Subject: Network robots for our hire fleet

Hello,

We hire out teaching and exhibition equipment to colleges and technology fairs. Clients keep asking for a small wheeled robot that somebody elsewhere drives over a wireless network, looking through two webcams. We would take 200 a year and aim to pay about €700 each, without the computer and cameras, which we supply.

It works on dry indoor floors at 5 to 35 °C and on 1:12 access ramps, at 0.5 m/s or more, turning on the spot. It carries 2 kg of the client's own equipment on top. It must run for an hour at 45 W in all. Our chargers are for 12 V equipment and give 14.8 V at 2 A; laptop supplies travel in the same crates and must not fit the robot.

Each robot has to stand on a shelf 400 x 400 mm with 320 mm of headroom, and weigh no more than 11 kg. In the van it gets knocks of 5 g.

Our computer board is 146 x 102 mm with fixing holes on 136 x 80 mm, an RS-232 port and a 2.5 inch disk. The cameras are 58 mm balls with USB leads and the ISO 1222 tripod thread, 1/4-20 UNC. We want the lenses at least 220 mm up, aimed by hand, 25° up or down when facing ahead. Visitors will grab them: a 30 N push may turn a camera but must not bend anything.

The driver needs warning of anything straight ahead, from contact out to 200 mm. Bystanders need a stop button within easy reach that halts the robot within 0.2 m on the level. Releasing it must not set the robot off again, and the network link should stay up.

Between hires, our technician should reach fuses and plugs without tools, and change a battery in 15 minutes with hand tools.

Regards,
Fleet purchasing

## Design

## What the hire trade asks of it

I size everything for 13 kg: the 11 kg limit plus 2 kg of payload, or 128 N.

- **Ramp:** 128 N x (0.083 slope + 0.03 rolling) = 14.5 N. On a 62.5 mm wheel radius that is 0.45 N m for each of two driven wheels.
- **Rough handling:** the whole weight lands on one wheel, doubled for the knock: 255 N.
- **Bump:** 13 kg at 0.6 m/s carries 2.3 J.
- **Grabbed camera:** 30 N at lens height.

## Fitting it on a 400 mm shelf

| Question | Taken | Alternative | Why the alternative loses |
|---|---|---|---|
| Wheels | two driven, one castor | four driven, skid steering | On a 180 mm wheelbase at 0.7 friction, turning on the spot takes 0.86 N m at each wheel, and two more gearmotors |
| Computer | in a box on the deck | in the tub, behind the castor | 102 mm more length makes 441.5 mm |
| Wheel support | own axle and bearings | wheel on the gearhead's shaft | A gearhead of this size bears about 60 N sideways; a knock brings 255 N |
| Body | folded steel sheet | moulded shell | A mould at some €25,000 adds €125 to each of the first 200 |
| Battery | sealed lead, 7 Ah | lithium iron, 7 Ah | Over 1 kg lighter, but dearer, and at about 10 kg the mass limit doesn't need it; the changes and the cold named below may |

The two gearmotors lie back to back on the axle line. Each is 95 mm long with its encoder, each needs 29 mm for coupling and bearings, and 4 mm stays between them. That makes the chassis 252 mm wide. Behind the motors lies the battery, 94 mm long, and behind that the castor, which sweeps a radius of 48.5 mm in a well of 51.5 mm. The tub is 268 mm long.

## Turning the wheels without loading the gearheads

The gearmotor gives 0.9 N m at its rated 90 rpm and 2 N m peak, against the ramp's 0.45 N m. On a 125 mm wheel, 90 rpm is 0.59 m/s.

A stub axle runs in two 15 x 24 x 5 mm bearings, 11 mm apart. The wheel's middle lies 20 mm outside the outer one, which therefore sees 255 x 31 / 11 = 720 N. Bearings of this size are rated at about 1.2 kN static.

Two bearings on the axle and two in the gearhead would fight each other on a rigid shaft. An Oldham coupling, with a greased bronze disc between two tongues, lets the shafts lie 0.3 mm apart.

The unit is screwed together on the bench and slides into the side wall from outside, motor first. A worn drive can thus be exchanged with boards and battery in place, once its wheel is off and the deck is lifted to reach its plug.

## Cameras that visitors will grab

The ball heads hold 0.3 N m, so a push of about 6 N at the lens, 49 mm above the ball, turns the camera. A harder push drives the neck against its stop and loads the post: 30 N x 127 mm = 3.8 N m at the deck. Under the post's 9 mm foot, 1.2 mm sheet alone would see roughly M/(r t²) = 590 MPa and fold. A 6 mm aluminium yoke under the deck ties both posts together and to the front screws of the computer box. Its weakest section, through the post hole, sees 3,800 / 75 mm³ = 51 MPa.

## Seeing ahead and stopping

An infrared range finder reads from 40 to 300 mm. It sits behind the front wall, and the bumpers stand 56.5 mm proud of that wall. A wall touching them is still 19 mm outside the blind zone, and the reach beyond them is 241 mm.

The stop button is on the back of the box, 200 mm up. Rubber buffers project 17 mm further, so a wall can't press it. Its two contacts break the coils of two relays, and either relay cuts both drives. One relay also shorts the motors through 1.5 ohm, which brakes them without any supply. The computer stays on, and the relays close again only after the start button is pressed.

## Pieces and how they are made

At 200 a year, with €700 to spend, nothing gets a mould or press tool of its own. Sheet is laser-cut and folded, round parts are turned from bar, and wheels, castor and ball heads come from catalogues.

| Pieces | Material | Process | What it asks of the shape |
|---|---|---|---|
| Tub, end walls, castor bridge, battery stop | steel DC01, 1.2 mm; bridge 2 mm | laser, fold, spot-weld, powder coat | flanges for the welds |
| Deck, bumpers, service covers | DC01, 1.2 mm; covers 1 mm | laser, fold except the deck, drill the bumpers, powder coat | captive nuts where no hand reaches |
| Computer box | DC01, 1 mm | laser, fold, spot-weld except the lid, powder coat | vents cut in the flat |
| Sensor and disk brackets, battery strap | DC01, 1.2 mm; strap 2 mm | laser, fold, zinc plate | simple hats and an L |
| Bearing housings, motor plates, wheel hubs | aluminium 6061-T6 | turn, drill; hub broached | housing's and hub's fits cut in one chucking |
| Post yoke | 6061-T6, 6 mm | laser, drill, tap | flat outline |
| Stub axles, coupling dogs, cover knobs | stainless steel 303 | turn; mill axles and dogs | dogs and knobs as thick as their bar |
| Coupling discs | phosphor bronze | turn, mill | crossed slots |
| Camera posts | steel 11SMnPb30 | face and tap bar, blacken | plain 9 mm bar |
| Battery pad | foam | laser | flat |
| Two circuit boards | FR4 | etch, solder | one outline, 84 x 62 mm |

## Power, heat and leads

The battery holds 84 Wh. At the one-hour rate a lead battery yields about 60%, so 50 Wh / 45 W = 1.1 h at room temperature. The charge socket is a two-pin GX12, which no laptop supply fits.

The 5 V electronics take up to 27 W, most of it in the box. If the 60 mm fan moves 10 m³/h against the vents, the air warms by up to 8 K.

The power board lies behind the left service cover and the controller behind the right. On these boards every job has its own connector type or pin count, so only the two motors' plugs can be swapped. Leads from the tub to the box rise through two grommets. The wireless adapter stands outside on the deck, since the steel box would screen it.

## Building and servicing

1. Press in the nuts and studs, weld the tub and the box, and coat them.
2. Fit the castor, drive units, wheels, bumpers and range finder.
3. Fit boards, switches and harness, then the battery under its strap.
4. Screw posts and yoke to the deck, and the deck to the tub.
5. Fill the box, screw it on, fit the lid with its eyes, then add cameras and leads.

The service covers hold by magnets and pull off by hand. To change the battery, the technician unplugs the box's leads behind them, takes out the deck's eight thumb screws, lifts deck and box off together, frees the motor leads from their clips, undoes the strap's two nuts and pulls off the battery's leads.

## Check against the brief

- **Shelf:** met; 339.5 x 335 x 274 mm over buffers, wheel bolts and cameras, within 400 x 400 x 320 mm.
- **Mass, 11 kg:** met; the pieces and leads add up to about 10 kg.
- **Speed, 0.5 m/s:** met; 0.59 m/s, and about 0.54 m/s at 11 V.
- **Ramp and payload:** met; 0.45 of 0.9 N m. Untied, the load could slide off, so two eyes on the lid take a 25 mm strap, which comes with the robot. The load must lie flat in the 204 mm between them.
- **Turning on the spot:** met; each wheel has its own motor, and the castor swings all round, 48.5 mm in a well of 51.5 mm.
- **One hour at 45 W:** 1.1 h worked out at room temperature, to be tested; missed at 5 °C, where a lead battery yields some 15% less, so about 0.9 h. It needs a larger battery or the lithium iron one.
- **Charging:** met; a diode takes 14.8 V down to about 14.4 V at the battery.
- **Computer and camera interfaces:** met for the computer, with standoffs on 136 x 80 mm and leads for RS-232 and the disk, and for the camera's thread; the bought head's stud stands 5 mm out, 0.3 mm more than ISO 1222 allows, so its depth in your cameras is to be tested.
- **Lens height, 220 mm:** met; 245 mm level, and about 225 mm when aimed 25° down.
- **Aim, 25°:** to be tested. The heads allow 30°, and at 25° up the ball clears the box lid by about 5 mm, but the lead at its back then has only some 12 mm to bend in before the box.
- **30 N on a camera:** met for post and yoke, even at the camera's top, where the yoke sees 30 x 156 / 75 = 62 MPa and the post's tapped foot 30 x 156 / 65 = 72 MPa, while both yield at 240 MPa or more; the bought head and camera foot are to be tested.
- **Warning ahead:** met for walls and other wide obstacles, to 241 mm; missed for narrow ones such as a table leg, which can stand beside the beam or come in between the bumpers' noses, and for low ones that stay under the beam, 95 mm up. It needs more range finders, low ones too, and ahead of them a low bar that keeps things out of their blind zone, both across the width of the tyres; their places have to be worked out.
- **Stop button within easy reach:** missed; it is 200 mm up at the back, so a bystander has to stoop. It must move to hand height, on a staff that lifts off for the shelf and gives way before a grab tips the robot, which must then halt.
- **Stop within 0.2 m:** estimated at 0.1 m; to be tested.
- **No restart, link stays up:** met; only the start button closes the relays again, and the computer's supply doesn't run through them.
- **Van knocks:** missed for the wheel bearings, which a sideways knock on a tyre can dent; the change is named below. The strap presses with about 170 N against the battery's 2.2 x 9.81 x 5 = 108 N; the whole robot is to be tested, with its thumb screws only hand-tight.
- **5 to 35 °C:** missed for the running time at 5 °C, as said above; the rest is to be tested.
- **Fuses and plugs without tools:** met; those on the two boards lie behind the service covers. The plugs at the motors and at the range finder lie under the deck, and those in the computer box under its lid, so thumb screws hold both.
- **Battery in 15 minutes:** to be tested.
- **€700:** not costed; every piece has to be priced before release. Sheet without tooling, catalogue wheels and the lead battery serve it.

Trade-offs I accept, save where a change is named:

- There is no mechanical brake, so after a stop on a 1:12 ramp the robot may creep at up to 0.1 m/s. Each drive needs a spring-applied brake; with 4 mm between the motors, it may widen the chassis.
- Nothing senses corners, drops or the rear; the driver relies on the cameras. Sensors looking down at both ends, across the width of the tyres, must halt the drives before an edge; their reach has to be worked out.
- The tyres stand 34.5 mm outside the bumpers, so a narrow post can hit a wheel first, until the low bar stands before them.
- A push of 20 to 50 N at lens height, depending on its direction and on how the castor stands, begins to tip the robot. Skids under the bumpers and rear corners must hold it up against the 30 N push; their clearance on ramps has to be worked out.
- A sideways blow low on a tyre has a 62.5 mm lever on bearings 11 mm apart; above about 210 N it can dent them, and in the van 5 g on 11 kg can bring 540 N. The bearings must be larger or further apart; their size and spacing have to be worked out.
- Nothing in the housing keeps dirt out, so the bearings are ordered with shields; that suits dry floors.

Still open:

- None of these changes is in the model that follows.
- All of them hold up its release.
- Together they must stay within the shelf's 400 x 400 mm, the 45 W, brakes included, and the 1 kg left under the mass limit, and be costed.

design.py (build123d, millimetres) builds the pieces and their assembly, and ends with product, the parts list, where each made piece names the folder of its shop programs. Its other words: bodies: what moves as one, the first standing still; joins: how the copies of a body hold; joints: a tree, each at 0 in the pose drawn; holds_by: the pair that keeps a setting, or hand, or load; rolls: how it runs on the floor; cables: drawn only; order: each copy with the way it comes from, and how far; show: about six seconds of the product at work; along: threaded on before the wire is fixed; carries: the load of its use; yearly: how many are made in a year; spec: the ratings, loads, sizes and flows of such a product; turn: leaves its place by turning; drives: what moves each axis; tools: tool points with their payload. Part 1 of 3:

FILE: design.py
"""F2000-B network robot: two driven wheels, a rear castor, a computer box and two webcams on ball heads.

The origin lies on the floor under the middle of the drive axle. The robot faces -x; its left side is -y.
"""
import math

from build123d import *


UP = (Align.CENTER, Align.CENTER, Align.MIN)
DOWN = (Align.CENTER, Align.CENTER, Align.MAX)
SIDES = (-1, 1)  # left, right

# ---- Sheet and fasteners. Each inside bend radius is one thickness.
SHEET = 1.2  # chassis and brackets
THIN = 1  # box and service cover
THICK = 2  # castor bridge and battery strap
CLEAR = {3: 3.4, 4: 4.5, 5: 5.5, 6: 6.6}  # clearance holes, ISO 273
SLOT_PLAY = 2  # a screw slot is so much longer than wide, for the scatter of bends
PITCH = {3: 0.5, 4: 0.7, 5: 0.8, 6: 1}
CLINCH = {3: (4.2, 6.3, 1.5), 4: (5.4, 7.9, 2), 6: (8.7, 11, 4)}  # self-clinching nuts: hole, body, height
STANDOFF_D, STANDOFF_H = 4.2, 8  # M3 self-clinching standoff
TRIPOD_D, TRIPOD_PITCH = 6.35, 1.27  # 1/4-20 UNC
THUMB_D, THUMB_H, THUMB_RIM = 12, 7.5, 2.5  # thumb screws hold deck and lid, so that all plugs are reached without tools

# ---- Chassis
FRONT, REAR, HALF = -40, 228, 126
BELLY, DECK = 28, 118  # underside and top
FLOOR, RIM, INNER = BELLY + SHEET, DECK - SHEET, HALF - SHEET
LEDGE = 12  # the tub's top flanges and the walls' weld flanges
SHELF = 17  # the walls' top flanges, which carry the deck
SHELF_HALF = HALF - LEDGE - 0.5
DECK_EDGE, DECK_HOLE = 9.5, 5  # deck screws from the end faces, and their holes, wide for the welded walls
FRONT_DECK_SCREWS = (-107, -45, 45, 107)
REAR_DECK_SCREWS = (-80, -28, 28, 80)
DECK_SCREWS = [(FRONT + DECK_EDGE, y) for y in FRONT_DECK_SCREWS] + [(REAR - DECK_EDGE, y) for y in REAR_DECK_SCREWS]
EYE_D, EYE_PITCH, EYE_Z = 9, 20, 95  # the range finder's two windows
GROMMETS = [(140, side * 92) for side in SIDES]
GROMMET_HOLE, GROMMET_BORE, GROMMET_OD, GROMMET_LIP, GROMMET_GROOVE = 20, 15, 25, 2, 1.5  # the plugs of the box's leads pass

# ---- Bumpers
BUMPER_H, BUMPER_NOSE = 58, -96.5
BUMPER_Z = DECK - BUMPER_H / 2
BUMPER_TAB = (24, 42)  # the tab at the middle: its edge and its bend
BUMPER_FLAT = (91, 106)  # the flat of the nose; the corner beyond it is cut at 45 degrees
BUMPER_RETURN = 101  # edge of the tab inside the pocket
BUMPER_SCREW_Y, BUMPER_NUT_Y, BUMPER_SCREW_PITCH = 33.5, 108, 40
BUMPER_SCREW_Z = (BUMPER_Z - BUMPER_SCREW_PITCH / 2, BUMPER_Z + BUMPER_SCREW_PITCH / 2)
BUMPER_NUT_Z = (BUMPER_Z, BUMPER_SCREW_Z[1])  # a driver reaches both over the drive unit
BUMPER_CORNER = (BUMPER_NOSE + HALF - BUMPER_FLAT[1], HALF)
BUMPER_SLANT = Plane(((BUMPER_NOSE + BUMPER_CORNER[0]) / 2, (BUMPER_FLAT[1] + HALF) / 2), (1, 1, 0), (1, -1, 0))
BUMPER_EYE_D = 5

# ---- Service covers, one before each board
COVER_X, COVER_Z, COVER_DEPTH = (68, 207), (29, 116), 5
OPENING_X, OPENING_Z = (78, 197), (37, 104)
TONGUE_W, TONGUE_L = 12, 3
KNOB_X, KNOB_Z = 139, 63
KNOB_D, KNOB_H, KNOB_NECK, KNOB_RISE, KNOB_CHAMFER = 12, 5, 7, 13, 1
KNOB_SHANK, KNOB_THREAD, KNOB_WASHER = 8, 6.8, (4.3, 9, 0.8)
MAGNET_D, MAGNET_H = 6, COVER_DEPTH - THIN  # four hold the cover on the steel wall with 16 N or more
MAGNETS = [(x, sum(COVER_Z) / 2 + side * 25) for x in (COVER_X[0] + 6, COVER_X[1] - 6) for side in SIDES]

# ---- Wheels
WHEEL_D, WHEEL_W, TRACK = 125, 28, 293
AXLE_Z = WHEEL_D / 2
WHEEL_RIM, WHEEL_DISH, WHEEL_BOSS, WHEEL_WEB = 78, 58, 27, 4
TYRE_EDGE, TYRE_RING, TYRE_GROOVES = 4, 112, (-7, 0, 7)

# ---- Drive unit, along its own z from the gearhead's face outward
MOTOR_Y = 97
MOTOR_D, GEAR_L, CAN_L, ENCODER_L = 36, 33, 50, 12  # a 540-size motor, wound for 3,000 rpm
ENCODER_PLUG, ENCODER_PLUG_AT = (15, 10, 5), (0, MOTOR_D / 2 - 2, -GEAR_L - CAN_L - ENCODER_L / 2)
MOTOR_RATIO, MOTOR_RPM, MOTOR_TORQUE, MOTOR_PEAK = 27, 90, 0.9, 2
PILOT_D, PILOT_H, MOTOR_PCD, MOTOR_TAPPED = 22, 2.5, 28, 7  # face of a 36 mm planetary gearhead
SHAFT_D, SHAFT_L, SHAFT_FLAT, SHAFT_FLAT_L = 8, 20, 7, 15
BEARING_BORE, BEARING_OD, BEARING_W, BEARING_LAND = 15, 24, 5, 17.9  # 6802, ordered with a shield on each side
DRIVE_D, DRIVE_PCD = 48, 42  # the unit is screwed together on the bench
DRIVE_FLANGE_D, DRIVE_FLANGE_T, WALL_PCD, WALL_BORE = 70, 3, 61, DRIVE_D + 0.3  # and goes into the wall from outside, motor first
DOWEL_D, DOWEL_L, DOWEL_SEAT, DOWEL_HOLE, DOWEL_IN = 3, 8, 2.98, 3.2, 4.5  # one in each bolt circle, on top like the motor's plug
LEAD_IN = 0.5
SHOULDER_EDGE = 0.3  # where the hub bears on the axle: 35 mm2 for the wheel bolt's 4 kN
# An Oldham coupling lets the gearhead's shaft lie 0.3 off the axle: a dog on the shaft, a greased disc, and a tongue on the axle
COUPLING_D, COUPLING_BORE, COUPLING_GAP = 18, SHAFT_D + 0.6, 0.25
DOG_Z, DOG_L, DOG_BORE = PILOT_H + 0.5, 7, SHAFT_D + 0.03
SET_SCREW_L, SET_SCREW_Z = 5, SHAFT_L - SHAFT_FLAT_L + 4 / 2  # the dog slides on until its screw meets the end of the shaft's flat
SLIDER_Z, SLIDER_T = DOG_Z + DOG_L + COUPLING_GAP, 5.5
DRIVE_SLOT, TENON_H = 4, 2.5
TENON_W, TENON_D = DRIVE_SLOT - 0.05, BEARING_BORE - 0.4  # 26 MPa on the axle's flanks at the motor's peak; the inner bearing slips over it
COLLAR_D, COLLAR_L = 17.5, 6
PLATE_WEB = SLIDER_Z + SLIDER_T + COUPLING_GAP
PLATE_T, PLATE_BORE, SPIGOT_D = PLATE_WEB + 2.5, 20, 35
PLATE_TAPPED, PLATE_DRILLED, PLATE_REAMED = 8.5, 11, DOWEL_IN + 1
PILOT_SEAT, PILOT_DEPTH = PILOT_D + 0.1, PILOT_H + 0.2
MOTOR_HEAD_D, MOTOR_HEAD_Z = 6, 6  # counterbores for ISO 4762 M3
SPIGOT_PLAY, END_FLOAT = 0.04, 0.2
BEARING_Z = (PLATE_WEB, PLATE_WEB + BEARING_W + COLLAR_L)
HOUSING_START, HOUSING_FACE = PLATE_WEB + END_FLOAT, HALF - MOTOR_Y
HOUSING_FLANGE, HOUSING_LIP = HOUSING_FACE + DRIVE_FLANGE_T, BEARING_Z[1] + BEARING_W + END_FLOAT
HOUSING_END, NOSE_D, LIP_BORE = HOUSING_LIP + 1, 30, 21
JOURNAL_D = BEARING_BORE + 0.01  # m5
HUB_FLANGE_D, HUB_FLANGE_T, HUB_D, HUB_BORE = 24, 1.5, 18, 12
HUB_PRESS = 0.08  # before knurling
WHEEL_MID = TRACK / 2 - MOTOR_Y
HUB_START, HUB_END = WHEEL_MID - WHEEL_W / 2 - HUB_FLANGE_T, WHEEL_MID + WHEEL_W / 2
SEAT_D, AXLE_END = HUB_BORE - 0.03, HUB_END - 0.5  # short, so that the washer clamps the hub
SOCKET_DEPTH = 5  # clears the end of the gearhead's shaft
BOLT_TAPPED, BOLT_DRILLED = 12, 15
KEY_B, KEY_L, KEY_SHAFT, KEY_HUB = 4, 10, 2.5, 1.8  # DIN 6885 A
KEY_Z = HUB_START + 7.5
WHEEL_WASHER = (6.4, 20, 3)

# ---- Castor and its well
CASTOR_X, CASTOR_H, CASTOR_D, CASTOR_W, CASTOR_TRAIL = 172, 70, 50, 20, 23
CASTOR_PLATE, CASTOR_HOLES, CASTOR_T = 60, 48, 2
CASTOR_RACE, CASTOR_RACE_H, CASTOR_HUB, CASTOR_AXLE = 40, 8, 25, 6
WELL_D = 103
BRIDGE_HALF, BRIDGE_FOOT, BRIDGE_X = 52, 67, (121, 225)
CASTOR_BOLTS = [(CASTOR_X + a * CASTOR_HOLES / 2, b * CASTOR_HOLES / 2) for a in SIDES for b in SIDES]

# ---- Battery: 12 V 7 Ah, lying on its side
BATTERY = (94, 151, 65)
BATTERY_X = 68.5
TERMINAL_Y, TERMINAL_PITCH, TERMINAL_H = -60, 44, 6
TAB_W, TAB_T, TAB_L = 4.8, 0.8, 8  # push-on tabs, bent over toward the left service cover
RECEPTACLE, RECEPTACLE_D, RECEPTACLE_L, RECEPTACLE_AT = (7.5, 10, 4), 5.5, 20, (0, -1.5, TERMINAL_H - TAB_T / 2)
TERMINALS = [Location((BATTERY[0] / 2, TERMINAL_Y, (BATTERY[2] + side * TERMINAL_PITCH) / 2), (0, 90, 0)) for side in SIDES]  # minus, plus
PAD, PAD_SQUEEZE = (30, 140, 8), 2.6  # it presses with about 170 N
STRAP_W, STRAP_HALF, STRAP_FOOT, STRAP_STUD_Y = 45, BATTERY[1] / 2 + 1.5, 97, 89
STRAP_STUD_L = 12  # stands 6 above the strap before the pad is squeezed
STRAP_TOP = FLOOR + BATTERY[2] + PAD[2] - PAD_SQUEEZE
BATTERY_STOP, BATTERY_STOP_X = (14, 52, 13), BATTERY_X - BATTERY[0] / 2 - 1  # keeps it off the motors in a crash

# ---- Lead clips: two on the battery strap for the motors, one on the right wall for the range finder
CLIP_FOOT, CLIP_BORE, CLIP_WALL, CLIP_MOUTH, CLIP_L = 10, 5.2, 1.2, 2.8, 6
CLIP_H = CLIP_BORE / 2 + CLIP_WALL
CLIP_Y, WALL_CLIP_X, LEAD_Z = MOTOR_Y + ENCODER_PLUG_AT[2], 60, STRAP_TOP + THICK + CLIP_H

# ---- Range finder and its bracket, which hangs on the upper two brass screws
RANGER, RANGER_EARS, RANGER_EAR_T = (29.5, 13, 13.5), 37, 1.5  # Sharp GP2D120: it reads from 19 mm behind the bumpers' noses
RANGER_SOCKET = (10, 6, 5)
BRACKET_X = (FRONT + SHEET, FRONT + SHEET + 1 + RANGER[2])
BRACKET_HALF, BRACKET_FOOT, BRACKET_Z = 25, 40, (88, 114)

# ---- Boards beside the castor well, and their connectors
BOARD, BOARD_R, BOARD_T, BOARD_HOLES, BOARD_HOLE_D = (84, 62), 2, 1.6, (75, 38), 3.2
BOARD_X, BOARD_Y, BOARD_Z = 168, 90.5, BELLY + STANDOFF_H
CONNECTORS = {  # each job has a type of its own, so that no plug fits another's socket: type, size as mated, grams
    "battery": ("XT30, 15 A", (10.2, 5.2, 17), 2), "switch": ("JST VH 2-way, 10 A", (7.9, 8.5, 16.5), 1.4), "charger": ("JST XH 2-way, 3 A", (7.4, 5.8, 9.8), 0.5),
    "computer": ("Micro-Fit 2-way, 5 A", (9.7, 6.8, 17.5), 1.2), "supply": ("Mini-Fit 2-way, 9 A", (5.4, 11, 20), 1.8), "control": ("JST XH 5-way, 3 A", (14.9, 5.8, 9.8), 1),
    "motor": ("Micro-Fit 6-way, 5 A", (12.7, 8.8, 17.5), 2.4), "stop": ("JST XH 4-way, 3 A", (12.4, 5.8, 9.8), 0.8), "serial": ("JST XH 3-way, 3 A", (9.9, 5.8, 9.8), 0.7),
    "ranger": ("JST PH 3-way, 2 A", (7.9, 4.5, 8), 0.4), "start": ("JST PH 2-way, 2 A", (5.9, 4.5, 8), 0.3),
}
POWER_SOCKETS = {"battery": (-35, -8, 0), "switch": (-11, 0, 0), "charger": (-12, 20, 0), "computer": (6, 17, 0), "supply": (19, 20, 90), "control": (37, 0, -90)}  # x, y, turn
CONTROL_SOCKETS = {"supply": (-37, 4, 0), "right motor": (-26, -25, 0), "left motor": (2, -25, 0), "start": (28, -26, 0),
                   "control": (-24, 26, 0), "stop": (-7, 26, 0), "serial": (7, 26, 0), "ranger": (29, 26, 180)}
POWER_PINS = {"battery": (5, 1.8), "switch": (3.96, 1.7)}  # pitch and hole of the two heavy connectors
BOARD_SCREWS = [(BOARD_X + a * BOARD_HOLES[0] / 2, side * BOARD_Y + b * BOARD_HOLES[1] / 2) for side in SIDES for a in SIDES for b in SIDES]

# ---- Controls in the rear wall, between two rubber buffers, and the stop button high on the back of the box
CONTROL_Z = 94
ROCKER_Y, CHARGE_Y, START_Y, BUFFER_Y = -50, 0, 45, 104
STOP_Y, STOP_Z = 62, 200  # its head ends 17 short of the buffers
ROCKER_RIM, ROCKER_CUT, ROCKER_DEPTH, ROCKER_TILT = (31, 25, 2.2), (28.5, 22), 17, 8
STOP_D, STOP_TRAVEL, START_TRAVEL, BUSH_D, PANEL_PLAY = 16, 4, 1.5, 12, 0.2
STOP_LUG = (1.5, 9.5)  # holds it against the twist that releases it: width, and reach from the axis
STOP_BUSH, START_BUSH = 9.5, 12  # threaded lengths
ROCKER_TAGS, STOP_TAGS, START_TAGS = (10, 26), (8.8, 34), (5, 23)  # how far apart, and their tips behind the wall
STOP_TAG_ROWS = 13.3

# ---- Rubber buffers: they give 4 mm at full speed, and stand 6.7 beyond all else
BUFFER_D = 20  # diameter at the wall
BUFFER_D2 = 16.8  # diameter at the tip
BUFFER_H = 15  # height of the foot, without the stud
BUFFER_STUD = 6
BUFFER_L = 18  # stud length
BUFFER_PLATE = 1.5  # plate thickness

# ---- Charge socket: GX12, which no laptop's supply fits
CHARGE_RING = 2  # pins on the circle
CHARGE_MID = 0  # pins in the middle, 0 or 1
CHARGE_PC = 5.4  # pins' circle
CHARGE_PIND = 1  # pin diameter
CHARGE_THREAD = 12  # thread, pitch 1 mm
CHARGE_FRONT = 9.5  # from the panel's back to the front end
CHARGE_FLANGE = 15  # flange diameter
CHARGE_FT = 2  # flange thickness
CHARGE_REAR = 12  # diameter behind the flange
CHARGE_BACK = 6.5  # from the panel's back to the insert's end
CHARGE_CUP = 3.5  # length of the solder cups
CHARGE_L = 19.5  # length overall
CHARGE_INSIDE = 9.6  # bore for the plug
CHARGE_NUT = 14  # nut across flats
CHARGE_NUTT = 2  # nut thickness
CHARGE_PANEL = 2

# ---- Computer box
BOX_X, BOX_HALF, BOX_TOP = (27, 199), 125, 233
BOX_MID, BOX_FLOOR = sum(BOX_X) / 2, DECK + THIN
BOX_FLANGE = 10
LID_LIP, LID_PLAY = 8, 0.5
LID_REAR_LIP, LID_SCREW_Y, LID_SCREW_Z = 16, (-90, 0, 90), 224
LOAD_EYE_HALF, LOAD_EYE_FOOT, LOAD_EYE_W, LOAD_EYE_H, LOAD_EYE_HOLE, LOAD_EYE_Y = 14, 28, 12, 7, 22.5, 108  # for a 25 mm strap over the load, which comes with the robot but is not listed
LOAD_EYES = [(BOX_MID, side * LOAD_EYE_Y) for side in SIDES]
LOAD_EYE_SCREWS = [(x + a * LOAD_EYE_HOLE, y) for x, y in LOAD_EYES for a in SIDES]  # their nuts clear the box sides' flanges
VENT, VENT_COLUMNS, VENT_COLUMN_PITCH = (30, 3), 4, 39
VENT_ROWS, VENT_ROW_PITCH, VENT_GROUP_Z = 7, 6, (144, 190.5)
BOX_SCREWS = [(BOX_MID + a * 72, b * 107) for a in SIDES for b in SIDES]
USB_Y, USB_Z = (-6, 34), 198
USB_SHELL, USB_DEPTH, USB_OUT, USB_GRIP, USB_RELIEF, USB_EARS = (12, 4.5), 9, 12, (16, 8, 19), 9, 28  # USB type A
USB_SOCKET = (18, 11, 24)
USB_MOUTH = (USB_SHELL[0] - 0.04, USB_SHELL[1] - 0.04)  # a socket's springs grip the shell
MINI_SHELL, MINI_DEPTH, MINI_GRIP = (6.8, 3), 6, (12, *USB_GRIP[1:])  # USB mini-B, at the hub's upstream port
FAN_S, FAN_T, FAN_HOLES, FAN_BORE, FAN_HUB, FAN_Z = 60, 15, 50, 57, 29, 184
GRILLE_W, GRILLE_PITCH, GRILLE_SLOTS = 4, 6, 9
COMPUTER, COMPUTER_X, COMPUTER_HOLES = (102, 146), 145, (80, 136)  # 3.5 inch single-board computer
COMPUTER_SOCKETS = {"disk": (-44, 30, (6, 50, 6)), "usb": (-44, -25, (7, 16, 9)), "supply": (-44, -48, (7, 12, 9)),
                    "serial": (10, 64, (12, 6, 7)), "fan": (20, -64, (8, 6, 7))}
PORTS = ((-43, (13, 31, 12.5), (17, 8)), (-8, (13, 31, 12.5), (17, 8)), (20, (20, 16, 13.5), (11.7, 8)), (42, (17, 15, 15), (12.5, 11)))  # VGA, serial, RJ45, twin USB
PORT_WINDOW, PORT_Z = (122, 18), 135
CONVERTER, CONVERTER_AT, CONVERTER_HOLES = (45, 80), (60, -55), (37, 72)
CONVERTER_PLUG, CONVERTER_PLUGS = (12, 8, 10), 68  # input and output sockets, and how far apart
DISK, DISK_HOLES, DISK_AT = (100, 70, 9.5), (76.6, 61.7), (66, 48, 158)  # SFF-8201, standing on edge
DISK_FOOT, DISK_STUD_PITCH = 20, 60
MOUNT_HOLE, MOUNT_BORE, MOUNT_OD, MOUNT_LIP = 6.5, 4, 10, 2  # rubber dampers
MOUNT_GAP = MOUNT_LIP - 0.3  # each lip as the shoulder screw squeezes it
DISK_THREAD = 3  # the deepest that SFF-8201 allows
CARD_Z = DECK + STANDOFF_H
CARD_SCREWS = [(x + a * w / 2, y + b * h / 2) for (x, y), (w, h) in (((COMPUTER_X, 0), COMPUTER_HOLES), (CONVERTER_AT, CONVERTER_HOLES)) for a in SIDES for b in SIDES]
DISK_STUDS = [(DISK_AT[0] + 12, DISK_AT[1] + side * DISK_STUD_PITCH / 2) for side in SIDES]

# ---- Posts, ball heads and cameras
POST_X, POST_Y, POST_D, POST_H = -24, 89, 9, 57.5
POST_STUD, POST_STUD_L = 4.7, 12.7  # a set screw, locked in the post, stands out as far as ISO 1222 allows
POST_TAPPED, POST_DRILLED = 12, 15  # at both ends
TRIPOD_DRILL = 5.1
YOKE_T, YOKE_BAR, YOKE_LEG, YOKE_LUG = 6, 20, 28, (15, 18)
YOKE_SCREWS, YOKE_EDGE = BOX_SCREWS[:2], 6  # it ends so far beyond the front box screws
HEAD_Z = DECK + POST_H
HEAD_D, HEAD_BASE_H, HEAD_TOP_D, HEAD_H = 22, 14.5, 17.5, 24.5
BALL_D, BALL_H, NECK_D, HEAD_TILT = 12, 20.5, 4.5, 30
DISC_D, DISC_T, DISC_H, HEAD_STUD = 24, 3, 17.5, 5  # the disc's top above the ball's centre
HEAD_SOCKET = 6  # depth of the ISO 1222 sockets in head and camera
HEAD_SCREW_R = 5  # the tip of the M4 clamp screw, from the axis
SLOT_LEAN = 55  # the right camera drops so far into its slot before it meets the adapter's lead
PADDLE_D, PADDLE_T, PADDLE_R, PADDLE_H = 14, 4, 20, 9.5
HEAD_TURN = (-42, 90)  # where the left and right paddles point
CAMERA_D, CAMERA_WALL, CAMERA_FOOT_D, CAMERA_RISE, CAMERA_AHEAD, CAMERA_PAN = 58, 2, 22, 31.5, 4.5, 9
FOCUS_D, BEZEL_D, LENS_WELL_D, LENS_FRONT = 26, 19, 15.5, 31
INLAY, INLAY_ANGLE = (42, 21), 80  # the button panel on the crown, and its elevation above the lens
CAMERA_NECK, CAMERA_BOARD, CAMERA_BOARD_AHEAD, CAMERA_POSTS = 10, (30, 32), 6, 24
CAMERA_LEAD_ANGLE = 15  # the lead leaves the back so far below level

# ---- USB hub, wireless adapter and cable tie on the deck
LEAN, FOOT_H = 14, 4  # both lean back among the leads, on adhesive feet
USB_HUB, USB_HUB_AT, USB_HUB_PORTS, USB_HUB_END_Z = (16, 46, 28), (-4, 30), (-12, 11), 9
USB_HUB_CANS = ((-15, 10), (-6, 8), (3, 9), (0, 22), (19, 20))
LEANING = Location((0, 0, FOOT_H / 2 + 0.5), (0, LEAN, 0))
USB_HUB_SOCKETS = [*[LEANING * Location((0, y, USB_HUB[2]), (0, 0, 90)) for y in USB_HUB_PORTS],
                   LEANING * Location((0, USB_HUB[1] / 2, USB_HUB_END_Z), (-90, 0, 0))]  # upstream and one camera on top, the other camera in the right end
RADIO, RADIO_AT = (10, 23, 42), (-21, 62)
TIE_AT, TIE_D, TIE_STRANDS, LEAD_D = (5, -48, 129), 17, 8, 3.4


# ================================================================ Sheet metal
def bent_section(path, thick):
    """Section of a bent strip. The path runs along one face; the metal lies to its left."""
    path = [Vector(*p) for p in path]
    ways = [(b - a).normalized() for a, b in zip(path, path[1:])]
    lefts = [Vector(-w.Y, w.X) for w in (ways[0], *ways, ways[-1])]
    back = [p + (m + n) * (thick / (1 + m.dot(n))) for p, m, n in zip(path, lefts, lefts[1:])]
    with BuildSketch() as section:
        Polygon(*path, *back[::-1], align=None)
        for near, far, a, b in zip(path[1:], back[1:], ways, ways[1:]):
            inside, outside = (far, near) if a.cross(b).Z > 0 else (near, far)
            fillet(section.vertices().sort_by_distance(inside)[0], thick)
            fillet(section.vertices().sort_by_distance(outside)[0], 2 * thick)
    return section.sketch


def tray(xs, ys, thick, lips, closed=False):
    """A web on z = 0 with lips folded up at its edges. A lip is (edge, depth) or (edge, depth, from, to).
    Closed corners: the lips run on past their bends until they nearly meet."""
    bend = 2 * thick
    (x0, x1), (y0, y1) = xs, ys
    with BuildPart() as sheet:
        with Locations(((x0 + x1) / 2, (y0 + y1) / 2)):
            Box(x1 - x0 - 2 * bend, y1 - y0 - 2 * bend, thick, align=UP)
        for edge, depth, *span in lips:
            start, end = span or ((y0 + bend, y1 - bend) if "x" in edge else (x0 + bend, x1 - bend))
            mid, out = (start + end) / 2, {"-x": (-1, 0), "+x": (1, 0), "-y": (0, -1), "+y": (0, 1)}[edge]
            origin = {"-x": (x0, mid), "+x": (x1, mid), "-y": (mid, y0), "+y": (mid, y1)}[edge]
            across = Plane(origin, (*out, 0), (out[1], -out[0], 0))
            extrude(across * bent_section([(-bend - thick, 0), (0, 0), (0, depth)], thick), (end - start) / 2, both=True)
            if closed:
                with BuildSketch(across):
                    with Locations((0, bend)):
                        Rectangle(thick, depth - bend, align=(Align.MAX, Align.MIN))
                extrude(amount=(end - start) / 2 + (bend if "x" in edge else thick - 0.3), both=True)
    return sheet.part


def make_tub():
    with BuildPart() as tub:
        section = bent_section([(LEDGE - HALF, RIM), (-HALF, RIM), (-HALF, BELLY), (HALF, BELLY), (HALF, RIM), (HALF - LEDGE, RIM)], SHEET)
        extrude(Plane.YZ.offset(FRONT) * section, REAR - FRONT, dir=(1, 0, 0))
        with BuildSketch(Plane.XZ):  # in both walls
            with Locations((0, AXLE_Z)):  # drive units
                Circle(WALL_BORE / 2)
                with PolarLocations(WALL_PCD / 2, 4, 45):
                    Circle(CLINCH[4][0] / 2)
                with Locations((0, WALL_PCD / 2)):
                    SlotCenterToCenter(1, DOWEL_HOLE, rotation=90)
            with Locations((sum(OPENING_X) / 2, sum(OPENING_Z) / 2)):  # service openings
                RectangleRounded(OPENING_X[1] - OPENING_X[0], OPENING_Z[1] - OPENING_Z[0], 5)
            with Locations((sum(COVER_X) / 2, sum(COVER_Z) / 2)):  # slots for the covers' tongues
                with GridLocations(COVER_X[1] - COVER_X[0] - THIN, 0, 2, 1):
                    Rectangle(THIN + 1.2, TONGUE_W + 0.6)
        extrude(amount=HALF, both=True, mode=Mode.SUBTRACT)
        with BuildSketch(Plane.XY.offset(BELLY)):
            with Locations((CASTOR_X, 0)):
                Circle(WELL_D / 2)
            with Locations(*BOARD_SCREWS):
                Circle(STANDOFF_D / 2)
            with Locations(*[(BATTERY_X, side * STRAP_STUD_Y) for side in SIDES]):
                Circle(4 / 2)
        extrude(amount=SHEET, mode=Mode.SUBTRACT)
    return tub.part


def end_wall(feet, deck_screws):
    """An end wall lying on its outer face: x across the robot, y up, flanges inward along z."""
    with BuildPart() as wall:
        add(tray((-INNER, INNER), (FLOOR, RIM), SHEET, [("-x", LEDGE), ("+x", LEDGE), ("+y", SHELF, -SHELF_HALF, SHELF_HALF), *[("-y", LEDGE, *foot) for foot in feet]]))
        with BuildSketch(Plane.XZ.offset(-RIM)):
            with Locations(*[(y, DECK_EDGE) for y in deck_screws]):
                Circle(CLINCH[4][0] / 2)
        extrude(amount=SHEET, mode=Mode.SUBTRACT)
    return wall.part


def make_front_wall():
    with BuildPart() as wall:
        add(end_wall([()], FRONT_DECK_SCREWS))
        with BuildSketch():
            with Locations((0, EYE_Z)):
                with GridLocations(EYE_PITCH, 0, 2, 1):
                    Circle(EYE_D / 2)
            for z, d in zip(BUMPER_SCREW_Z, (CLINCH[3][0], CLEAR[3])):  # the upper nuts sit in the sensor bracket
                with Locations(*[(side * BUMPER_SCREW_Y, z) for side in SIDES]):
                    Circle(d / 2)
            with Locations(*[(side * BUMPER_NUT_Y, z) for side in SIDES for z in BUMPER_NUT_Z]):
                SlotCenterToCenter(SLOT_PLAY, CLEAR[3])
        extrude(amount=SHEET, mode=Mode.SUBTRACT)
        with BuildSketch(Plane.XZ.offset(-RIM)):  # room for the yoke's lugs
            with Locations(*[(side * POST_Y, POST_X - FRONT) for side in SIDES]):
                RectangleRounded(YOKE_LUG[1] + 4, YOKE_LUG[0] + 2, 2)
        extrude(amount=SHEET, mode=Mode.SUBTRACT)
    return wall.part


def make_rear_wall():
    foot = (BRIDGE_FOOT + 3, INNER - 2 * SHEET)  # the castor swings between the two feet
    with BuildPart() as wall:
        add(end_wall([foot, (-foot[1], -foot[0])], REAR_DECK_SCREWS))
        with BuildSketch():
            with Locations((-ROCKER_Y, CONTROL_Z)):
                Rectangle(*ROCKER_CUT)
            with Locations(*[(side * BUFFER_Y, CONTROL_Z) for side in SIDES]):
                Circle(CLINCH[6][0] / 2)
            for y, bush in ((CHARGE_Y, CHARGE_THREAD), (START_Y, BUSH_D)):
                with Locations((-y, CONTROL_Z)):
                    Circle((bush + PANEL_PLAY) / 2)
        extrude(amount=SHEET, mode=Mode.SUBTRACT)
    return wall.part


def make_castor_bridge():
    top, side = CASTOR_H + THICK, BRIDGE_HALF + THICK
    with BuildPart() as bridge:
        section = bent_section([(-BRIDGE_FOOT, FLOOR), (-BRIDGE_HALF, FLOOR), (-BRIDGE_HALF, CASTOR_H), (BRIDGE_HALF, CASTOR_H), (BRIDGE_HALF, FLOOR), (BRIDGE_FOOT, FLOOR)], THICK)
        extrude(Plane.YZ.offset(BRIDGE_X[0]) * section, BRIDGE_X[1] - BRIDGE_X[0], dir=(1, 0, 0))
        apron = bent_section([(BRIDGE_X[0] + THICK, top), (BRIDGE_X[0] - 2 * THICK, top), (BRIDGE_X[0] - 2 * THICK, FLOOR + THICK)], THICK)
        extrude(Plane.XZ * apron, side - 2 * THICK - 1, both=True)  # closes the front of the well, and stops the battery if it slips
        with BuildSketch(Plane.XY.offset(CASTOR_H)):
            with Locations(*CASTOR_BOLTS):
                Circle(CLINCH[6][0] / 2)
        extrude(amount=THICK, mode=Mode.SUBTRACT)
    return bridge.part


def make_deck():
    with BuildPart() as deck:
        with BuildSketch():
            with Locations(((FRONT + REAR) / 2, 0)):
                RectangleRounded(REAR - FRONT, 2 * HALF, 1)
            with Locations(*DECK_SCREWS):
                Circle(DECK_HOLE / 2, mode=Mode.SUBTRACT)
            with Locations(*[(POST_X, side * POST_Y) for side in SIDES]):
                Circle(CLEAR[5] / 2, mode=Mode.SUBTRACT)
            with Locations(*YOKE_SCREWS):
                Circle(CLEAR[4] / 2, mode=Mode.SUBTRACT)
            with Locations(*BOX_SCREWS[2:]):
                Circle(CLINCH[4][0] / 2, mode=Mode.SUBTRACT)
            with Locations(*GROMMETS):
                Circle(GROMMET_HOLE / 2, mode=Mode.SUBTRACT)
        extrude(amount=SHEET)
    return deck.part


def make_post_yoke():
    """Under the deck, it takes a push on a camera to the other post and to the box."""
    front, (rear, half) = FRONT + SHELF + 1, (v + YOKE_EDGE for v in YOKE_SCREWS[1])
    with BuildPart() as yoke:
        with BuildSketch() as outline:
            with Locations((front, 0)):
                Rectangle(rear - front, 2 * half, align=(Align.MIN, Align.CENTER))
            with Locations((front + YOKE_BAR, 0)):
                Rectangle(rear - front, 2 * (half - YOKE_LEG), align=(Align.MIN, Align.CENTER), mode=Mode.SUBTRACT)
            with Locations(*[(POST_X, side * POST_Y) for side in SIDES]):
                Rectangle(*YOKE_LUG)
            fillet(outline.vertices(), 3)
            with Locations(*[(POST_X, side * POST_Y) for side in SIDES]):
                Circle(CLEAR[5] / 2, mode=Mode.SUBTRACT)
            with Locations(*YOKE_SCREWS):
                Circle(4 / 2, mode=Mode.SUBTRACT)  # M4
        extrude(amount=YOKE_T)
    return yoke.part


def make_bumper():
    """The right one; turned over, it is the left one."""
    nose = [(BUMPER_NOSE, y) for y in BUMPER_FLAT[::-1]]
    with BuildPart() as bumper:
        section = bent_section([(FRONT, BUMPER_RETURN), (FRONT, HALF), BUMPER_CORNER, *nose, *[(FRONT - SHEET, y) for y in BUMPER_TAB[::-1]]], SHEET)
        extrude(section, BUMPER_H / 2, both=True)
        with BuildSketch(Plane.YZ.offset(FRONT)):
            with Locations((BUMPER_SCREW_Y, 0)):
                with GridLocations(0, BUMPER_SCREW_PITCH, 1, 2):
                    Circle(CLEAR[3] / 2)
            with Locations((BUMPER_NUT_Y, 0)):  # whichever way up it is, the upper two take nuts
                with GridLocations(0, BUMPER_SCREW_PITCH / 2, 1, 3):
                    Circle(CLINCH[3][0] / 2)
        extrude(amount=-SHEET, mode=Mode.SUBTRACT)
        with BuildSketch(BUMPER_SLANT):
            with GridLocations(EYE_PITCH, 0, 2, 1):
                Circle(BUMPER_EYE_D / 2)
        extrude(amount=SHEET, mode=Mode.SUBTRACT)
    return bumper.part


def make_service_cover():
    """Lying on its outer face; y is the robot's z turned over."""
    ys = (-COVER_Z[1], -COVER_Z[0])
    with BuildPart() as cover:
        add(tray(COVER_X, ys, THIN, [(edge, COVER_DEPTH) for edge in ("-x", "+x", "-y", "+y")], closed=True))
        with BuildSketch(Plane.XY.offset(COVER_DEPTH)):  # tongues, which enter the tub's slots
            with Locations((sum(COVER_X) / 2, sum(ys) / 2)):
                with GridLocations(COVER_X[1] - COVER_X[0] - THIN, 0, 2, 1):
                    Rectangle(THIN, TONGUE_W)
        extrude(amount=TONGUE_L)
        chamfer(cover.edges().filter_by(Axis.X).group_by(Axis.Z)[-1], 1)
        with Locations((KNOB_X, -KNOB_Z)):
            Hole(CLEAR[4] / 2)
    return cover.part


def make_sensor_bracket():
    wall, web = BRACKET_X
    with BuildPart() as bracket:
        section = bent_section([(wall, BRACKET_FOOT), (wall, BRACKET_HALF), (web, BRACKET_HALF), (web, -BRACKET_HALF), (wall, -BRACKET_HALF), (wall, -BRACKET_FOOT)], SHEET)
        extrude(Plane.XY.offset(BRACKET_Z[0]) * section, BRACKET_Z[1] - BRACKET_Z[0], dir=(0, 0, 1))
        for x, pitch, z in ((wall, 2 * BUMPER_SCREW_Y, BUMPER_SCREW_Z[1]), (web, RANGER_EARS, EYE_Z)):
            with BuildSketch(Plane.YZ.offset(x)):
                with Locations((0, z)):
                    with GridLocations(pitch, 0, 2, 1):
                        Circle(CLINCH[3][0] / 2)
            extrude(amount=SHEET, mode=Mode.SUBTRACT)
    return bracket.part


def make_battery_stop():
    foot, wide, high = BATTERY_STOP
    with BuildPart() as stop:
        section = bent_section([(BATTERY_STOP_X - foot, FLOOR), (BATTERY_STOP_X, FLOOR), (BATTERY_STOP_X, FLOOR + high)], SHEET)
        extrude(Plane.XZ * section, wide / 2, both=True)
    return stop.part


def make_battery_strap():
    with BuildPart() as strap:
        section = bent_section([(-STRAP_FOOT, FLOOR), (-STRAP_HALF, FLOOR), (-STRAP_HALF, STRAP_TOP), (STRAP_HALF, STRAP_TOP), (STRAP_HALF, FLOOR), (STRAP_FOOT, FLOOR)], THICK)
        extrude(Plane.YZ * section, STRAP_W / 2, both=True)
        with BuildSketch(Plane.XY.offset(FLOOR)):
            with GridLocations(0, 2 * STRAP_STUD_Y, 1, 2):
                SlotCenterToCenter(SLOT_PLAY, CLEAR[4], rotation=90)
        extrude(amount=THICK, mode=Mode.SUBTRACT)
    return strap.part


def make_battery_pad():
    with BuildPart() as pad:
        with BuildSketch():
            RectangleRounded(*PAD[:2], 3)
        extrude(amount=PAD[2])
    return pad.part


def make_box_base():
    top = BOX_TOP - THIN - LID_PLAY  # ends under the lid's bend
    with BuildPart() as base:
        section = bent_section([(BOX_X[0], top), (BOX_X[0], DECK), (BOX_X[1], DECK), (BOX_X[1], top)], THIN)
        extrude(Plane.XZ * section, BOX_HALF, both=True)
        with BuildSketch(Plane.XY.offset(DECK)):
            with Locations(*BOX_SCREWS):
                Circle(CLEAR[4] / 2)
            with Locations(*GROMMETS):
                Circle(GROMMET_OD / 2 + 1)
            with Locations(*CARD_SCREWS):
                Circle(STANDOFF_D / 2)
            with Locations(*DISK_STUDS):
                Circle(3 / 2)
        extrude(amount=THIN, mode=Mode.SUBTRACT)
        with BuildSketch(Plane.YZ.offset(BOX_X[0])):  # two USB sockets
            with Locations(*[(y, USB_Z) for y in USB_Y]):
                RectangleRounded(USB_SHELL[0] + 2.5, USB_SHELL[1] + 2.5, 0.5)
                with GridLocations(USB_EARS, 0, 2, 1):
                    Circle(CLEAR[3] / 2)
        extrude(amount=THIN, mode=Mode.SUBTRACT)
        with BuildSketch(Plane.YZ.offset(BOX_X[1])):  # the stop button, the computer's ports, the fan and the lid's nuts
            with Locations((STOP_Y, STOP_Z)):
                Circle((STOP_D + PANEL_PLAY) / 2)
                Rectangle(*[size + PANEL_PLAY for size in STOP_LUG], align=(Align.CENTER, Align.MIN))
            with Locations((0, PORT_Z)):
                RectangleRounded(*PORT_WINDOW, 2)
            with Locations((0, FAN_Z)):
                with GridLocations(FAN_HOLES, FAN_HOLES, 2, 2):
                    Circle(CLEAR[4] / 2)
            for k in range(GRILLE_SLOTS):
                y = (k - (GRILLE_SLOTS - 1) / 2) * GRILLE_PITCH
                with Locations((y, FAN_Z)):
                    SlotOverall(round(2 * math.sqrt((FAN_BORE / 2 - 1) ** 2 - y**2)), GRILLE_W, rotation=90)
            with Locations(*[(y, LID_SCREW_Z) for y in LID_SCREW_Y]):
                Circle(CLINCH[3][0] / 2)
        extrude(amount=-THIN, mode=Mode.SUBTRACT)
    return base.part


def make_box_side():
    """Lying on its outer face: x along the box from its middle, y up."""
    half = (BOX_X[1] - BOX_X[0]) / 2 - THIN
    with BuildPart() as side:
        add(tray((-half, half), (BOX_FLOOR, BOX_TOP), THIN, [(edge, BOX_FLANGE) for edge in ("-x", "+x", "-y", "+y")]))
        with BuildSketch():
            with Locations(*[(0, z) for z in VENT_GROUP_Z]):
                with GridLocations(VENT_COLUMN_PITCH, VENT_ROW_PITCH, VENT_COLUMNS, VENT_ROWS):
                    SlotOverall(*VENT)
        extrude(amount=THIN, mode=Mode.SUBTRACT)
    return side.part


def make_box_lid():
    """Lying on its top. The rear lip is screwed flat on the box, and the play lies in front."""
    grow = LID_PLAY + THIN
    xs, ys = (BOX_X[0] - grow - LID_PLAY, BOX_X[1] + THIN), (-BOX_HALF - grow, BOX_HALF + grow)
    with BuildPart() as lid:
        add(tray(xs, ys, THIN, [("-x", LID_LIP), ("+x", LID_REAR_LIP), ("-y", LID_LIP), ("+y", LID_LIP)], closed=True))
        with BuildSketch(Plane.YZ.offset(xs[1])):
            with Locations(*[(y, BOX_TOP + THIN - LID_SCREW_Z) for y in LID_SCREW_Y]):
                SlotCenterToCenter(SLOT_PLAY, CLEAR[3], rotation=90)
        extrude(amount=-THIN, mode=Mode.SUBTRACT)
        with BuildSketch():  # nuts for the load eyes
            with Locations(*LOAD_EYE_SCREWS):
                Circle(CLINCH[4][0] / 2)
        extrude(amount=THIN, mode=Mode.SUBTRACT)
    return lid.part


def make_disk_bracket():
    x, y, z = DISK_AT
    with BuildPart() as bracket:
        section = bent_section([(x, z + DISK[1] / 2 + 2), (x, BOX_FLOOR), (x + DISK_FOOT, BOX_FLOOR)], SHEET)
        extrude(Plane.XZ.offset(-y) * section, DISK[0] / 2 - 4, both=True)
        with BuildSketch(Plane.YZ.offset(x)):
            with Locations((y, z)):
                RectangleRounded(DISK_HOLES[0] - 20, DISK_HOLES[1] - 14, 5)  # lets air at the disk's board
                with GridLocations(*DISK_HOLES, 2, 2):
                    Circle(MOUNT_HOLE / 2)
        extrude(amount=SHEET, mode=Mode.SUBTRACT)
        with BuildSketch(Plane.XY.offset(BOX_FLOOR)):
            with Locations(*DISK_STUDS):
                Circle(CLEAR[3] / 2)
        extrude(amount=SHEET, mode=Mode.SUBTRACT)
    return bracket.part


# ================================================================ Turned pieces
def rims(part, z, *diameters):
    """The circular edges of these diameters at that height."""
    circles = part.edges().filter_by(GeomType.CIRCLE)
    return [e for e in circles if abs(e.arc_center.Z - z) < 0.01 and any(abs(2 * e.radius - d) < 0.01 for d in diameters)]


def drilled(d, depth):
    """Half section of a blind hole that runs down from y = 0 and ends in a 118 degree point."""
    with BuildSketch() as hole:
        Polygon((0, 0), (0, -depth - d / 2 / math.tan(math.radians(59))), (d / 2, -depth), (d / 2, 0), align=None)
    return hole.sketch


def make_motor_plate():
    """It centres the gearhead, houses the coupling and holds the bearings in."""
    with BuildPart() as plate:
        Cylinder(DRIVE_D / 2, PLATE_T, align=UP)
        Hole(PLATE_BORE / 2)
        Cylinder(PILOT_SEAT / 2, PILOT_DEPTH, align=UP, mode=Mode.SUBTRACT)
        with Locations((0, 0, PLATE_WEB)):
            Cylinder(SPIGOT_D / 2, PLATE_T, align=UP, mode=Mode.SUBTRACT)
        chamfer(rims(plate, 0, DRIVE_D, PILOT_SEAT) + rims(plate, PLATE_T, DRIVE_D, SPIGOT_D), LEAD_IN)
        with Locations((0, 0, PLATE_WEB)):
            with PolarLocations(MOTOR_PCD / 2, 4, 45):
                CounterBoreHole(CLEAR[3] / 2, MOTOR_HEAD_D / 2, PLATE_WEB - MOTOR_HEAD_Z)
        with Locations((0, 0, PLATE_T)):
            with PolarLocations(DRIVE_PCD / 2, 4, 45):
                Hole((3 - PITCH[3]) / 2, PLATE_DRILLED)
                Hole(3 / 2, PLATE_TAPPED)  # M3
            with Locations((0, DRIVE_PCD / 2)):
                Hole(DOWEL_SEAT / 2, PLATE_REAMED)
    return plate.part


def make_bearing_housing():
    spigot = SPIGOT_D - SPIGOT_PLAY
    with BuildPart() as housing:
        for d, start, end in ((spigot, HOUSING_START, PLATE_T), (DRIVE_D, PLATE_T, HOUSING_FACE), (DRIVE_FLANGE_D, HOUSING_FACE, HOUSING_FLANGE), (NOSE_D, HOUSING_FLANGE, HOUSING_END)):
            with Locations((0, 0, start)):
                Cylinder(d / 2, end - start, align=UP)
        Hole(LIP_BORE / 2)
        Cylinder(BEARING_OD / 2, HOUSING_LIP, align=UP, mode=Mode.SUBTRACT)  # H7 for two 6802
        chamfer(rims(housing, HOUSING_START, spigot, BEARING_OD) + rims(housing, PLATE_T, DRIVE_D) + rims(housing, HOUSING_END, NOSE_D)
                + rims(housing, HOUSING_FACE, DRIVE_FLANGE_D) + rims(housing, HOUSING_FLANGE, DRIVE_FLANGE_D), LEAD_IN)
        for circle, screw, dowel in ((DRIVE_PCD, CLEAR[3], DOWEL_HOLE), (WALL_PCD, CLEAR[4], DOWEL_SEAT)):  # to the motor plate, and to the wall
            with PolarLocations(circle / 2, 4, 45):
                Hole(screw / 2)
            with Locations((0, circle / 2)):
                Hole(dowel / 2)
    return housing.part


def make_coupling_dog():
    with BuildPart() as dog:
        with Locations((0, 0, DOG_Z)):
            Cylinder(COUPLING_D / 2, DOG_L + TENON_H, align=UP)
        Hole(DOG_BORE / 2)
        chamfer(dog.edges().filter_by(GeomType.CIRCLE), SHOULDER_EDGE)
        with Locations((0, 0, DOG_Z + DOG_L)):  # leaves the tongue, along y
            with GridLocations(TENON_W + COUPLING_D, 0, 2, 1):
                Box(COUPLING_D, COUPLING_D, TENON_H, align=UP, mode=Mode.SUBTRACT)
        with Locations(Location((0, 0, SET_SCREW_Z), (-90, 0, 0))):
            Cylinder(4 / 2, COUPLING_D, align=UP, mode=Mode.SUBTRACT)  # M4, over the shaft's flat
    return dog.part


def make_coupling_disc():
    with BuildPart() as disc:
        Cylinder(COUPLING_D / 2, SLIDER_T, align=UP)
        Hole(COUPLING_BORE / 2)
        chamfer(disc.edges().filter_by(GeomType.CIRCLE), SHOULDER_EDGE)
        Box(DRIVE_SLOT, COUPLING_D, TENON_H, align=UP, mode=Mode.SUBTRACT)  # for the dog
        with Locations((0, 0, SLIDER_T)):
            Box(COUPLING_D, DRIVE_SLOT, TENON_H, align=DOWN, mode=Mode.SUBTRACT)  # for the axle
    return disc.part


def make_stub_axle():
    tip, collar = BEARING_Z[0] - TENON_H, BEARING_Z[0] + BEARING_W
    with BuildPart() as axle:
        for d, start, end in ((TENON_D, tip, BEARING_Z[0]), (JOURNAL_D, BEARING_Z[0], HUB_START), (COLLAR_D, collar, BEARING_Z[1]), (SEAT_D, HUB_START, AXLE_END)):
            with Locations((0, 0, start)):
                Cylinder(d / 2, end - start, align=UP)
        revolve(Plane((0, 0, tip), (1, 0, 0), (0, 1, 0)) * drilled(COUPLING_BORE, TENON_H + SOCKET_DEPTH), Axis.Z, mode=Mode.SUBTRACT)
        revolve(Plane((0, 0, AXLE_END), (1, 0, 0), (0, -1, 0)) * drilled(6 - PITCH[6], BOLT_DRILLED), Axis.Z, mode=Mode.SUBTRACT)
        with Locations((0, 0, AXLE_END)):
            Cylinder(6 / 2, BOLT_TAPPED, align=DOWN, mode=Mode.SUBTRACT)  # M6
        chamfer(rims(axle, AXLE_END, SEAT_D), LEAD_IN)
        chamfer(rims(axle, tip, TENON_D, COUPLING_BORE) + rims(axle, HUB_START, JOURNAL_D), SHOULDER_EDGE)
        chamfer(rims(axle, BEARING_Z[0], JOURNAL_D), (BEARING_BORE - TENON_D) / 2)
        with Locations((0, 0, tip)):  # leaves the tongue, along x
            with GridLocations(0, TENON_W + JOURNAL_D, 1, 2):
                Box(JOURNAL_D, JOURNAL_D, TENON_H, align=UP, mode=Mode.SUBTRACT)
        with BuildSketch(Plane((0, HUB_BORE / 2 - KEY_SHAFT, KEY_Z), (0, 0, 1), (0, 1, 0))):
            SlotOverall(KEY_L, KEY_B)
        extrude(amount=KEY_B, mode=Mode.SUBTRACT)
    return axle.part


def make_wheel_hub():
    """Knurled, and pressed into the wheel from its inner side."""
    with BuildPart() as hub:
        with Locations((0, 0, HUB_START)):
            Cylinder(HUB_FLANGE_D / 2, HUB_FLANGE_T, align=UP)
            Cylinder((HUB_D + HUB_PRESS) / 2, HUB_END - HUB_START, align=UP)
        Hole(HUB_BORE / 2, HUB_END)
        chamfer(rims(hub, HUB_END, HUB_D + HUB_PRESS), LEAD_IN)
        chamfer(rims(hub, HUB_START, HUB_BORE), SHOULDER_EDGE)
        Box(HUB_BORE / 2 + KEY_HUB, KEY_B, HUB_END, align=(Align.MIN, Align.CENTER, Align.MIN), mode=Mode.SUBTRACT)  # keyway
    return hub.part


def make_camera_post():
    with BuildPart() as post:
        Cylinder(POST_D / 2, POST_H, align=UP)
        revolve(Plane((0, 0, POST_H), (1, 0, 0), (0, -1, 0)) * drilled(TRIPOD_DRILL, POST_DRILLED), Axis.Z, mode=Mode.SUBTRACT)
        with Locations((0, 0, POST_H)):
            Cylinder(TRIPOD_D / 2, POST_TAPPED, align=DOWN, mode=Mode.SUBTRACT)  # 1/4-20 UNC
        revolve(Plane((0, 0, 0), (1, 0, 0), (0, 1, 0)) * drilled(5 - PITCH[5], POST_DRILLED), Axis.Z, mode=Mode.SUBTRACT)
        Cylinder(5 / 2, POST_TAPPED, align=UP, mode=Mode.SUBTRACT)  # M5
    return post.part


def make_cover_knob():
    with BuildPart() as knob:
        Cylinder(KNOB_NECK / 2, KNOB_RISE, align=UP)
        with Locations((0, 0, KNOB_RISE)):
            Cylinder(KNOB_D / 2, KNOB_H, align=DOWN)
        chamfer(rims(knob, KNOB_RISE, KNOB_D), KNOB_CHAMFER)
        Cylinder(4 / 2, KNOB_SHANK, align=DOWN)  # M4
        chamfer(rims(knob, -KNOB_SHANK, 4), LEAD_IN)
    return knob.part


# ================================================================ Circuit boards
def card(size, holes):
    with BuildPart() as board:
        with BuildSketch():
            RectangleRounded(*size, BOARD_R)
            with GridLocations(*holes, 2, 2):
                Circle(BOARD_HOLE_D / 2, mode=Mode.SUBTRACT)
        extrude(amount=BOARD_T)
    return board.part


def make_power_board():  # fuses, low-battery switch and supply relay
    with BuildPart() as board:
        add(card(BOARD, BOARD_HOLES))
        for name, (pitch, d) in POWER_PINS.items():
            with Locations(POWER_SOCKETS[name][:2]):
                with GridLocations(pitch, 0, 2, 1):
                    Cylinder(d / 2, BOARD_T, align=UP, mode=Mode.SUBTRACT)
    return board.part


def make_controller_board():  # microcontroller, two bridges and brake relay
    return card(BOARD, BOARD_HOLES)


# ================================================================ Bought: drive
def make_gearhead():
    with BuildPart() as box:
        Cylinder(MOTOR_D / 2, GEAR_L, align=DOWN)
        chamfer(box.edges().filter_by(GeomType.CIRCLE), 0.4)
        with BuildSketch(Plane.XY.offset(-MOTOR_TAPPED - 1), Plane.XY.offset(2 - GEAR_L)):  # joints of cover, ring gear and flange
            Circle(MOTOR_D / 2)
            Circle(MOTOR_D / 2 - 0.4, mode=Mode.SUBTRACT)
        extrude(amount=0.5, mode=Mode.SUBTRACT)
        Cylinder(PILOT_D / 2, PILOT_H, align=UP)
        with PolarLocations(MOTOR_PCD / 2, 4, 45):
            Cylinder(3 / 2, MOTOR_TAPPED, align=DOWN, mode=Mode.SUBTRACT)
        Cylinder(SHAFT_D / 2 + 0.1, 2 * MOTOR_TAPPED + 0.2, mode=Mode.SUBTRACT)
    return box.part


def make_motor():
    with BuildPart() as motor:
        with Locations((0, 0, -GEAR_L)):
            Cylinder(MOTOR_D / 2 - 0.2, CAN_L, align=DOWN)
        fillet(motor.edges().group_by(Axis.Z)[0], 1)
        with Locations((0, 0, -GEAR_L - CAN_L / 2)):
            Cylinder(MOTOR_D / 2, 0.6 * CAN_L)  # flux ring
    return motor.part


def make_encoder():
    with BuildPart() as encoder:
        with Locations((0, 0, -GEAR_L - CAN_L)):
            Cylinder(MOTOR_D / 2 - 2, ENCODER_L, align=DOWN)  # cap over the magnet disc and Hall sensors
        fillet(encoder.edges().group_by(Axis.Z)[0], 1.5)
        with Locations(ENCODER_PLUG_AT):
            Box(*ENCODER_PLUG)  # keyed six-way 5 A plug for motor and encoder
    return encoder.part

def make_motor_shaft():
    with BuildPart() as shaft:
        with Locations((0, 0, -MOTOR_TAPPED)):
            Cylinder(SHAFT_D / 2, SHAFT_L + MOTOR_TAPPED, align=UP)
        chamfer(shaft.edges().group_by(Axis.Z)[-1], 0.4)
        with Locations((0, SHAFT_FLAT, SHAFT_L)):
            Box(SHAFT_D, SHAFT_D, SHAFT_FLAT_L, align=DOWN, mode=Mode.SUBTRACT)
    return shaft.part


def make_ring(bore, outside, thick):
    """A washer, or one ring of a bearing."""
    with BuildPart() as ring:
        Cylinder(outside / 2, thick, align=UP)
        Hole(bore / 2)
    return ring.part


def make_key():
    with BuildPart() as key:
        with BuildSketch():
            SlotOverall(KEY_L, KEY_B)
        extrude(amount=KEY_B)
        chamfer(key.faces().sort_by(Axis.Z)[0].edges() + key.faces().sort_by(Axis.Z)[-1].edges(), 0.2)
    return key.part


def make_wheel_centre():
    side, web = WHEEL_W / 2, WHEEL_WEB / 2
    half = [(HUB_D / 2, side), (WHEEL_BOSS / 2, side), (WHEEL_BOSS / 2 + 1, web), (WHEEL_DISH / 2 - 1.5, web),
            (WHEEL_DISH / 2, side - 0.5), (WHEEL_RIM / 2, side - 0.5), (WHEEL_RIM / 2, 5), (WHEEL_RIM / 2 + 4, 5)]
    with BuildPart() as centre:
        with BuildSketch(Plane.XZ) as section:
            Polygon(*[(r, -z) for r, z in half], *half[::-1], align=None)
            fillet([v for v in section.vertices() if abs(abs(v.Y) - web) < 0.01], 2.5)
            fillet([v for v in section.vertices() if abs(v.Y) > side - 1 and HUB_D / 2 + 1 < v.X < WHEEL_RIM / 2 - 1], 1)
        revolve(axis=Axis.Z)
    return centre.part


def make_tyre():
    with BuildPart() as tyre:
        with BuildSketch(Plane.XZ) as section:
            with Locations((WHEEL_RIM / 2, 0)):
                Rectangle((WHEEL_D - WHEEL_RIM) / 2, WHEEL_W, align=(Align.MIN, Align.CENTER))
            fillet(section.vertices().group_by(Axis.X)[-1], TYRE_EDGE)
            chamfer(section.vertices().group_by(Axis.X)[0], 0.5)
            with Locations((WHEEL_RIM / 2, 0)):
                Rectangle(8, 10, mode=Mode.SUBTRACT)  # keyed on the centre's rib
            with Locations(*[(WHEEL_D / 2, z) for z in TYRE_GROOVES], *[(TYRE_RING / 2, side * WHEEL_W / 2) for side in SIDES]):
                Circle(0.5, mode=Mode.SUBTRACT)
        revolve(axis=Axis.Z)
    return tyre.part


def make_castor_plate():
    crown = CASTOR_T + CASTOR_RACE_H + CASTOR_T
    with BuildPart() as plate:
        with BuildSketch():
            RectangleRounded(CASTOR_PLATE, CASTOR_PLATE, 5)
            with GridLocations(CASTOR_HOLES, CASTOR_HOLES, 2, 2):
                Circle(6.2 / 2, mode=Mode.SUBTRACT)
        extrude(amount=-CASTOR_T)
        with Locations((0, 0, -CASTOR_T)):  # upper ball race and king pin
            Cone(0.46 * CASTOR_RACE, 0.36 * CASTOR_RACE, 0.45 * CASTOR_RACE_H, align=DOWN)
            Cylinder(CASTOR_AXLE / 2 + 1, crown + 0.2 - CASTOR_T, align=DOWN)
        with Locations((0, 0, -crown - 0.2)):
            Cone(0.6 * CASTOR_AXLE, CASTOR_AXLE, 1.8, align=DOWN)
    return plate.part


def make_castor_fork():
    top, axle = -CASTOR_T - CASTOR_RACE_H, (CASTOR_TRAIL, 0, CASTOR_D / 2 - CASTOR_H)
    with BuildPart() as fork:
        with BuildSketch(Plane.YZ):
            with Locations((0, top - CASTOR_H)):
                RectangleRounded(CASTOR_HUB + 2 * CASTOR_T, 2 * CASTOR_H, 2.5 * CASTOR_T)
                RectangleRounded(CASTOR_HUB, 2 * CASTOR_H - 2 * CASTOR_T, 1.5 * CASTOR_T, mode=Mode.SUBTRACT)
        extrude(amount=CASTOR_D, both=True)
        with BuildSketch(Plane.XZ):
            with Locations(axle[::2]):
                Circle(1.3 * CASTOR_AXLE)
            with Locations((0, top - CASTOR_RACE_H / 2)):
                Rectangle(CASTOR_RACE, CASTOR_RACE_H)
            make_hull()
        extrude(amount=CASTOR_D, both=True, mode=Mode.INTERSECT)
        with Locations((0, 0, top)):  # lower ball race
            Cone(CASTOR_RACE / 2, 0.46 * CASTOR_RACE, 0.5 * CASTOR_RACE_H, align=UP)
            Cylinder(CASTOR_AXLE / 2 + 1.1, 3 * CASTOR_RACE_H, mode=Mode.SUBTRACT)
        with Locations(Location(axle, (90, 0, 0))):
            Cylinder(CASTOR_AXLE / 2, CASTOR_HUB + 2 * CASTOR_T + 1.6 * CASTOR_AXLE)
        for side in SIDES:  # bolt head and nut
            with BuildSketch(Plane(axle, (1, 0, 0), (0, side, 0)).offset(CASTOR_HUB / 2 + CASTOR_T)):
                RegularPolygon(0.8 * CASTOR_AXLE, 6, major_radius=False)
            extrude(amount=0.65 * CASTOR_AXLE)
    return fork.part


def make_castor_wheel():
    with BuildPart() as wheel:
        Cylinder(CASTOR_D / 2, CASTOR_W)
        fillet(wheel.edges().filter_by(GeomType.CIRCLE), 0.16 * CASTOR_W)
        with Locations(*[(0, 0, side * CASTOR_W / 2) for side in SIDES]):
            Cylinder(0.33 * CASTOR_D, 0.6 * CASTOR_W, mode=Mode.SUBTRACT)
        Cylinder(CASTOR_AXLE + 1.5, CASTOR_HUB - 0.4)
        Hole(CASTOR_AXLE / 2 + 0.1)
    return wheel.part
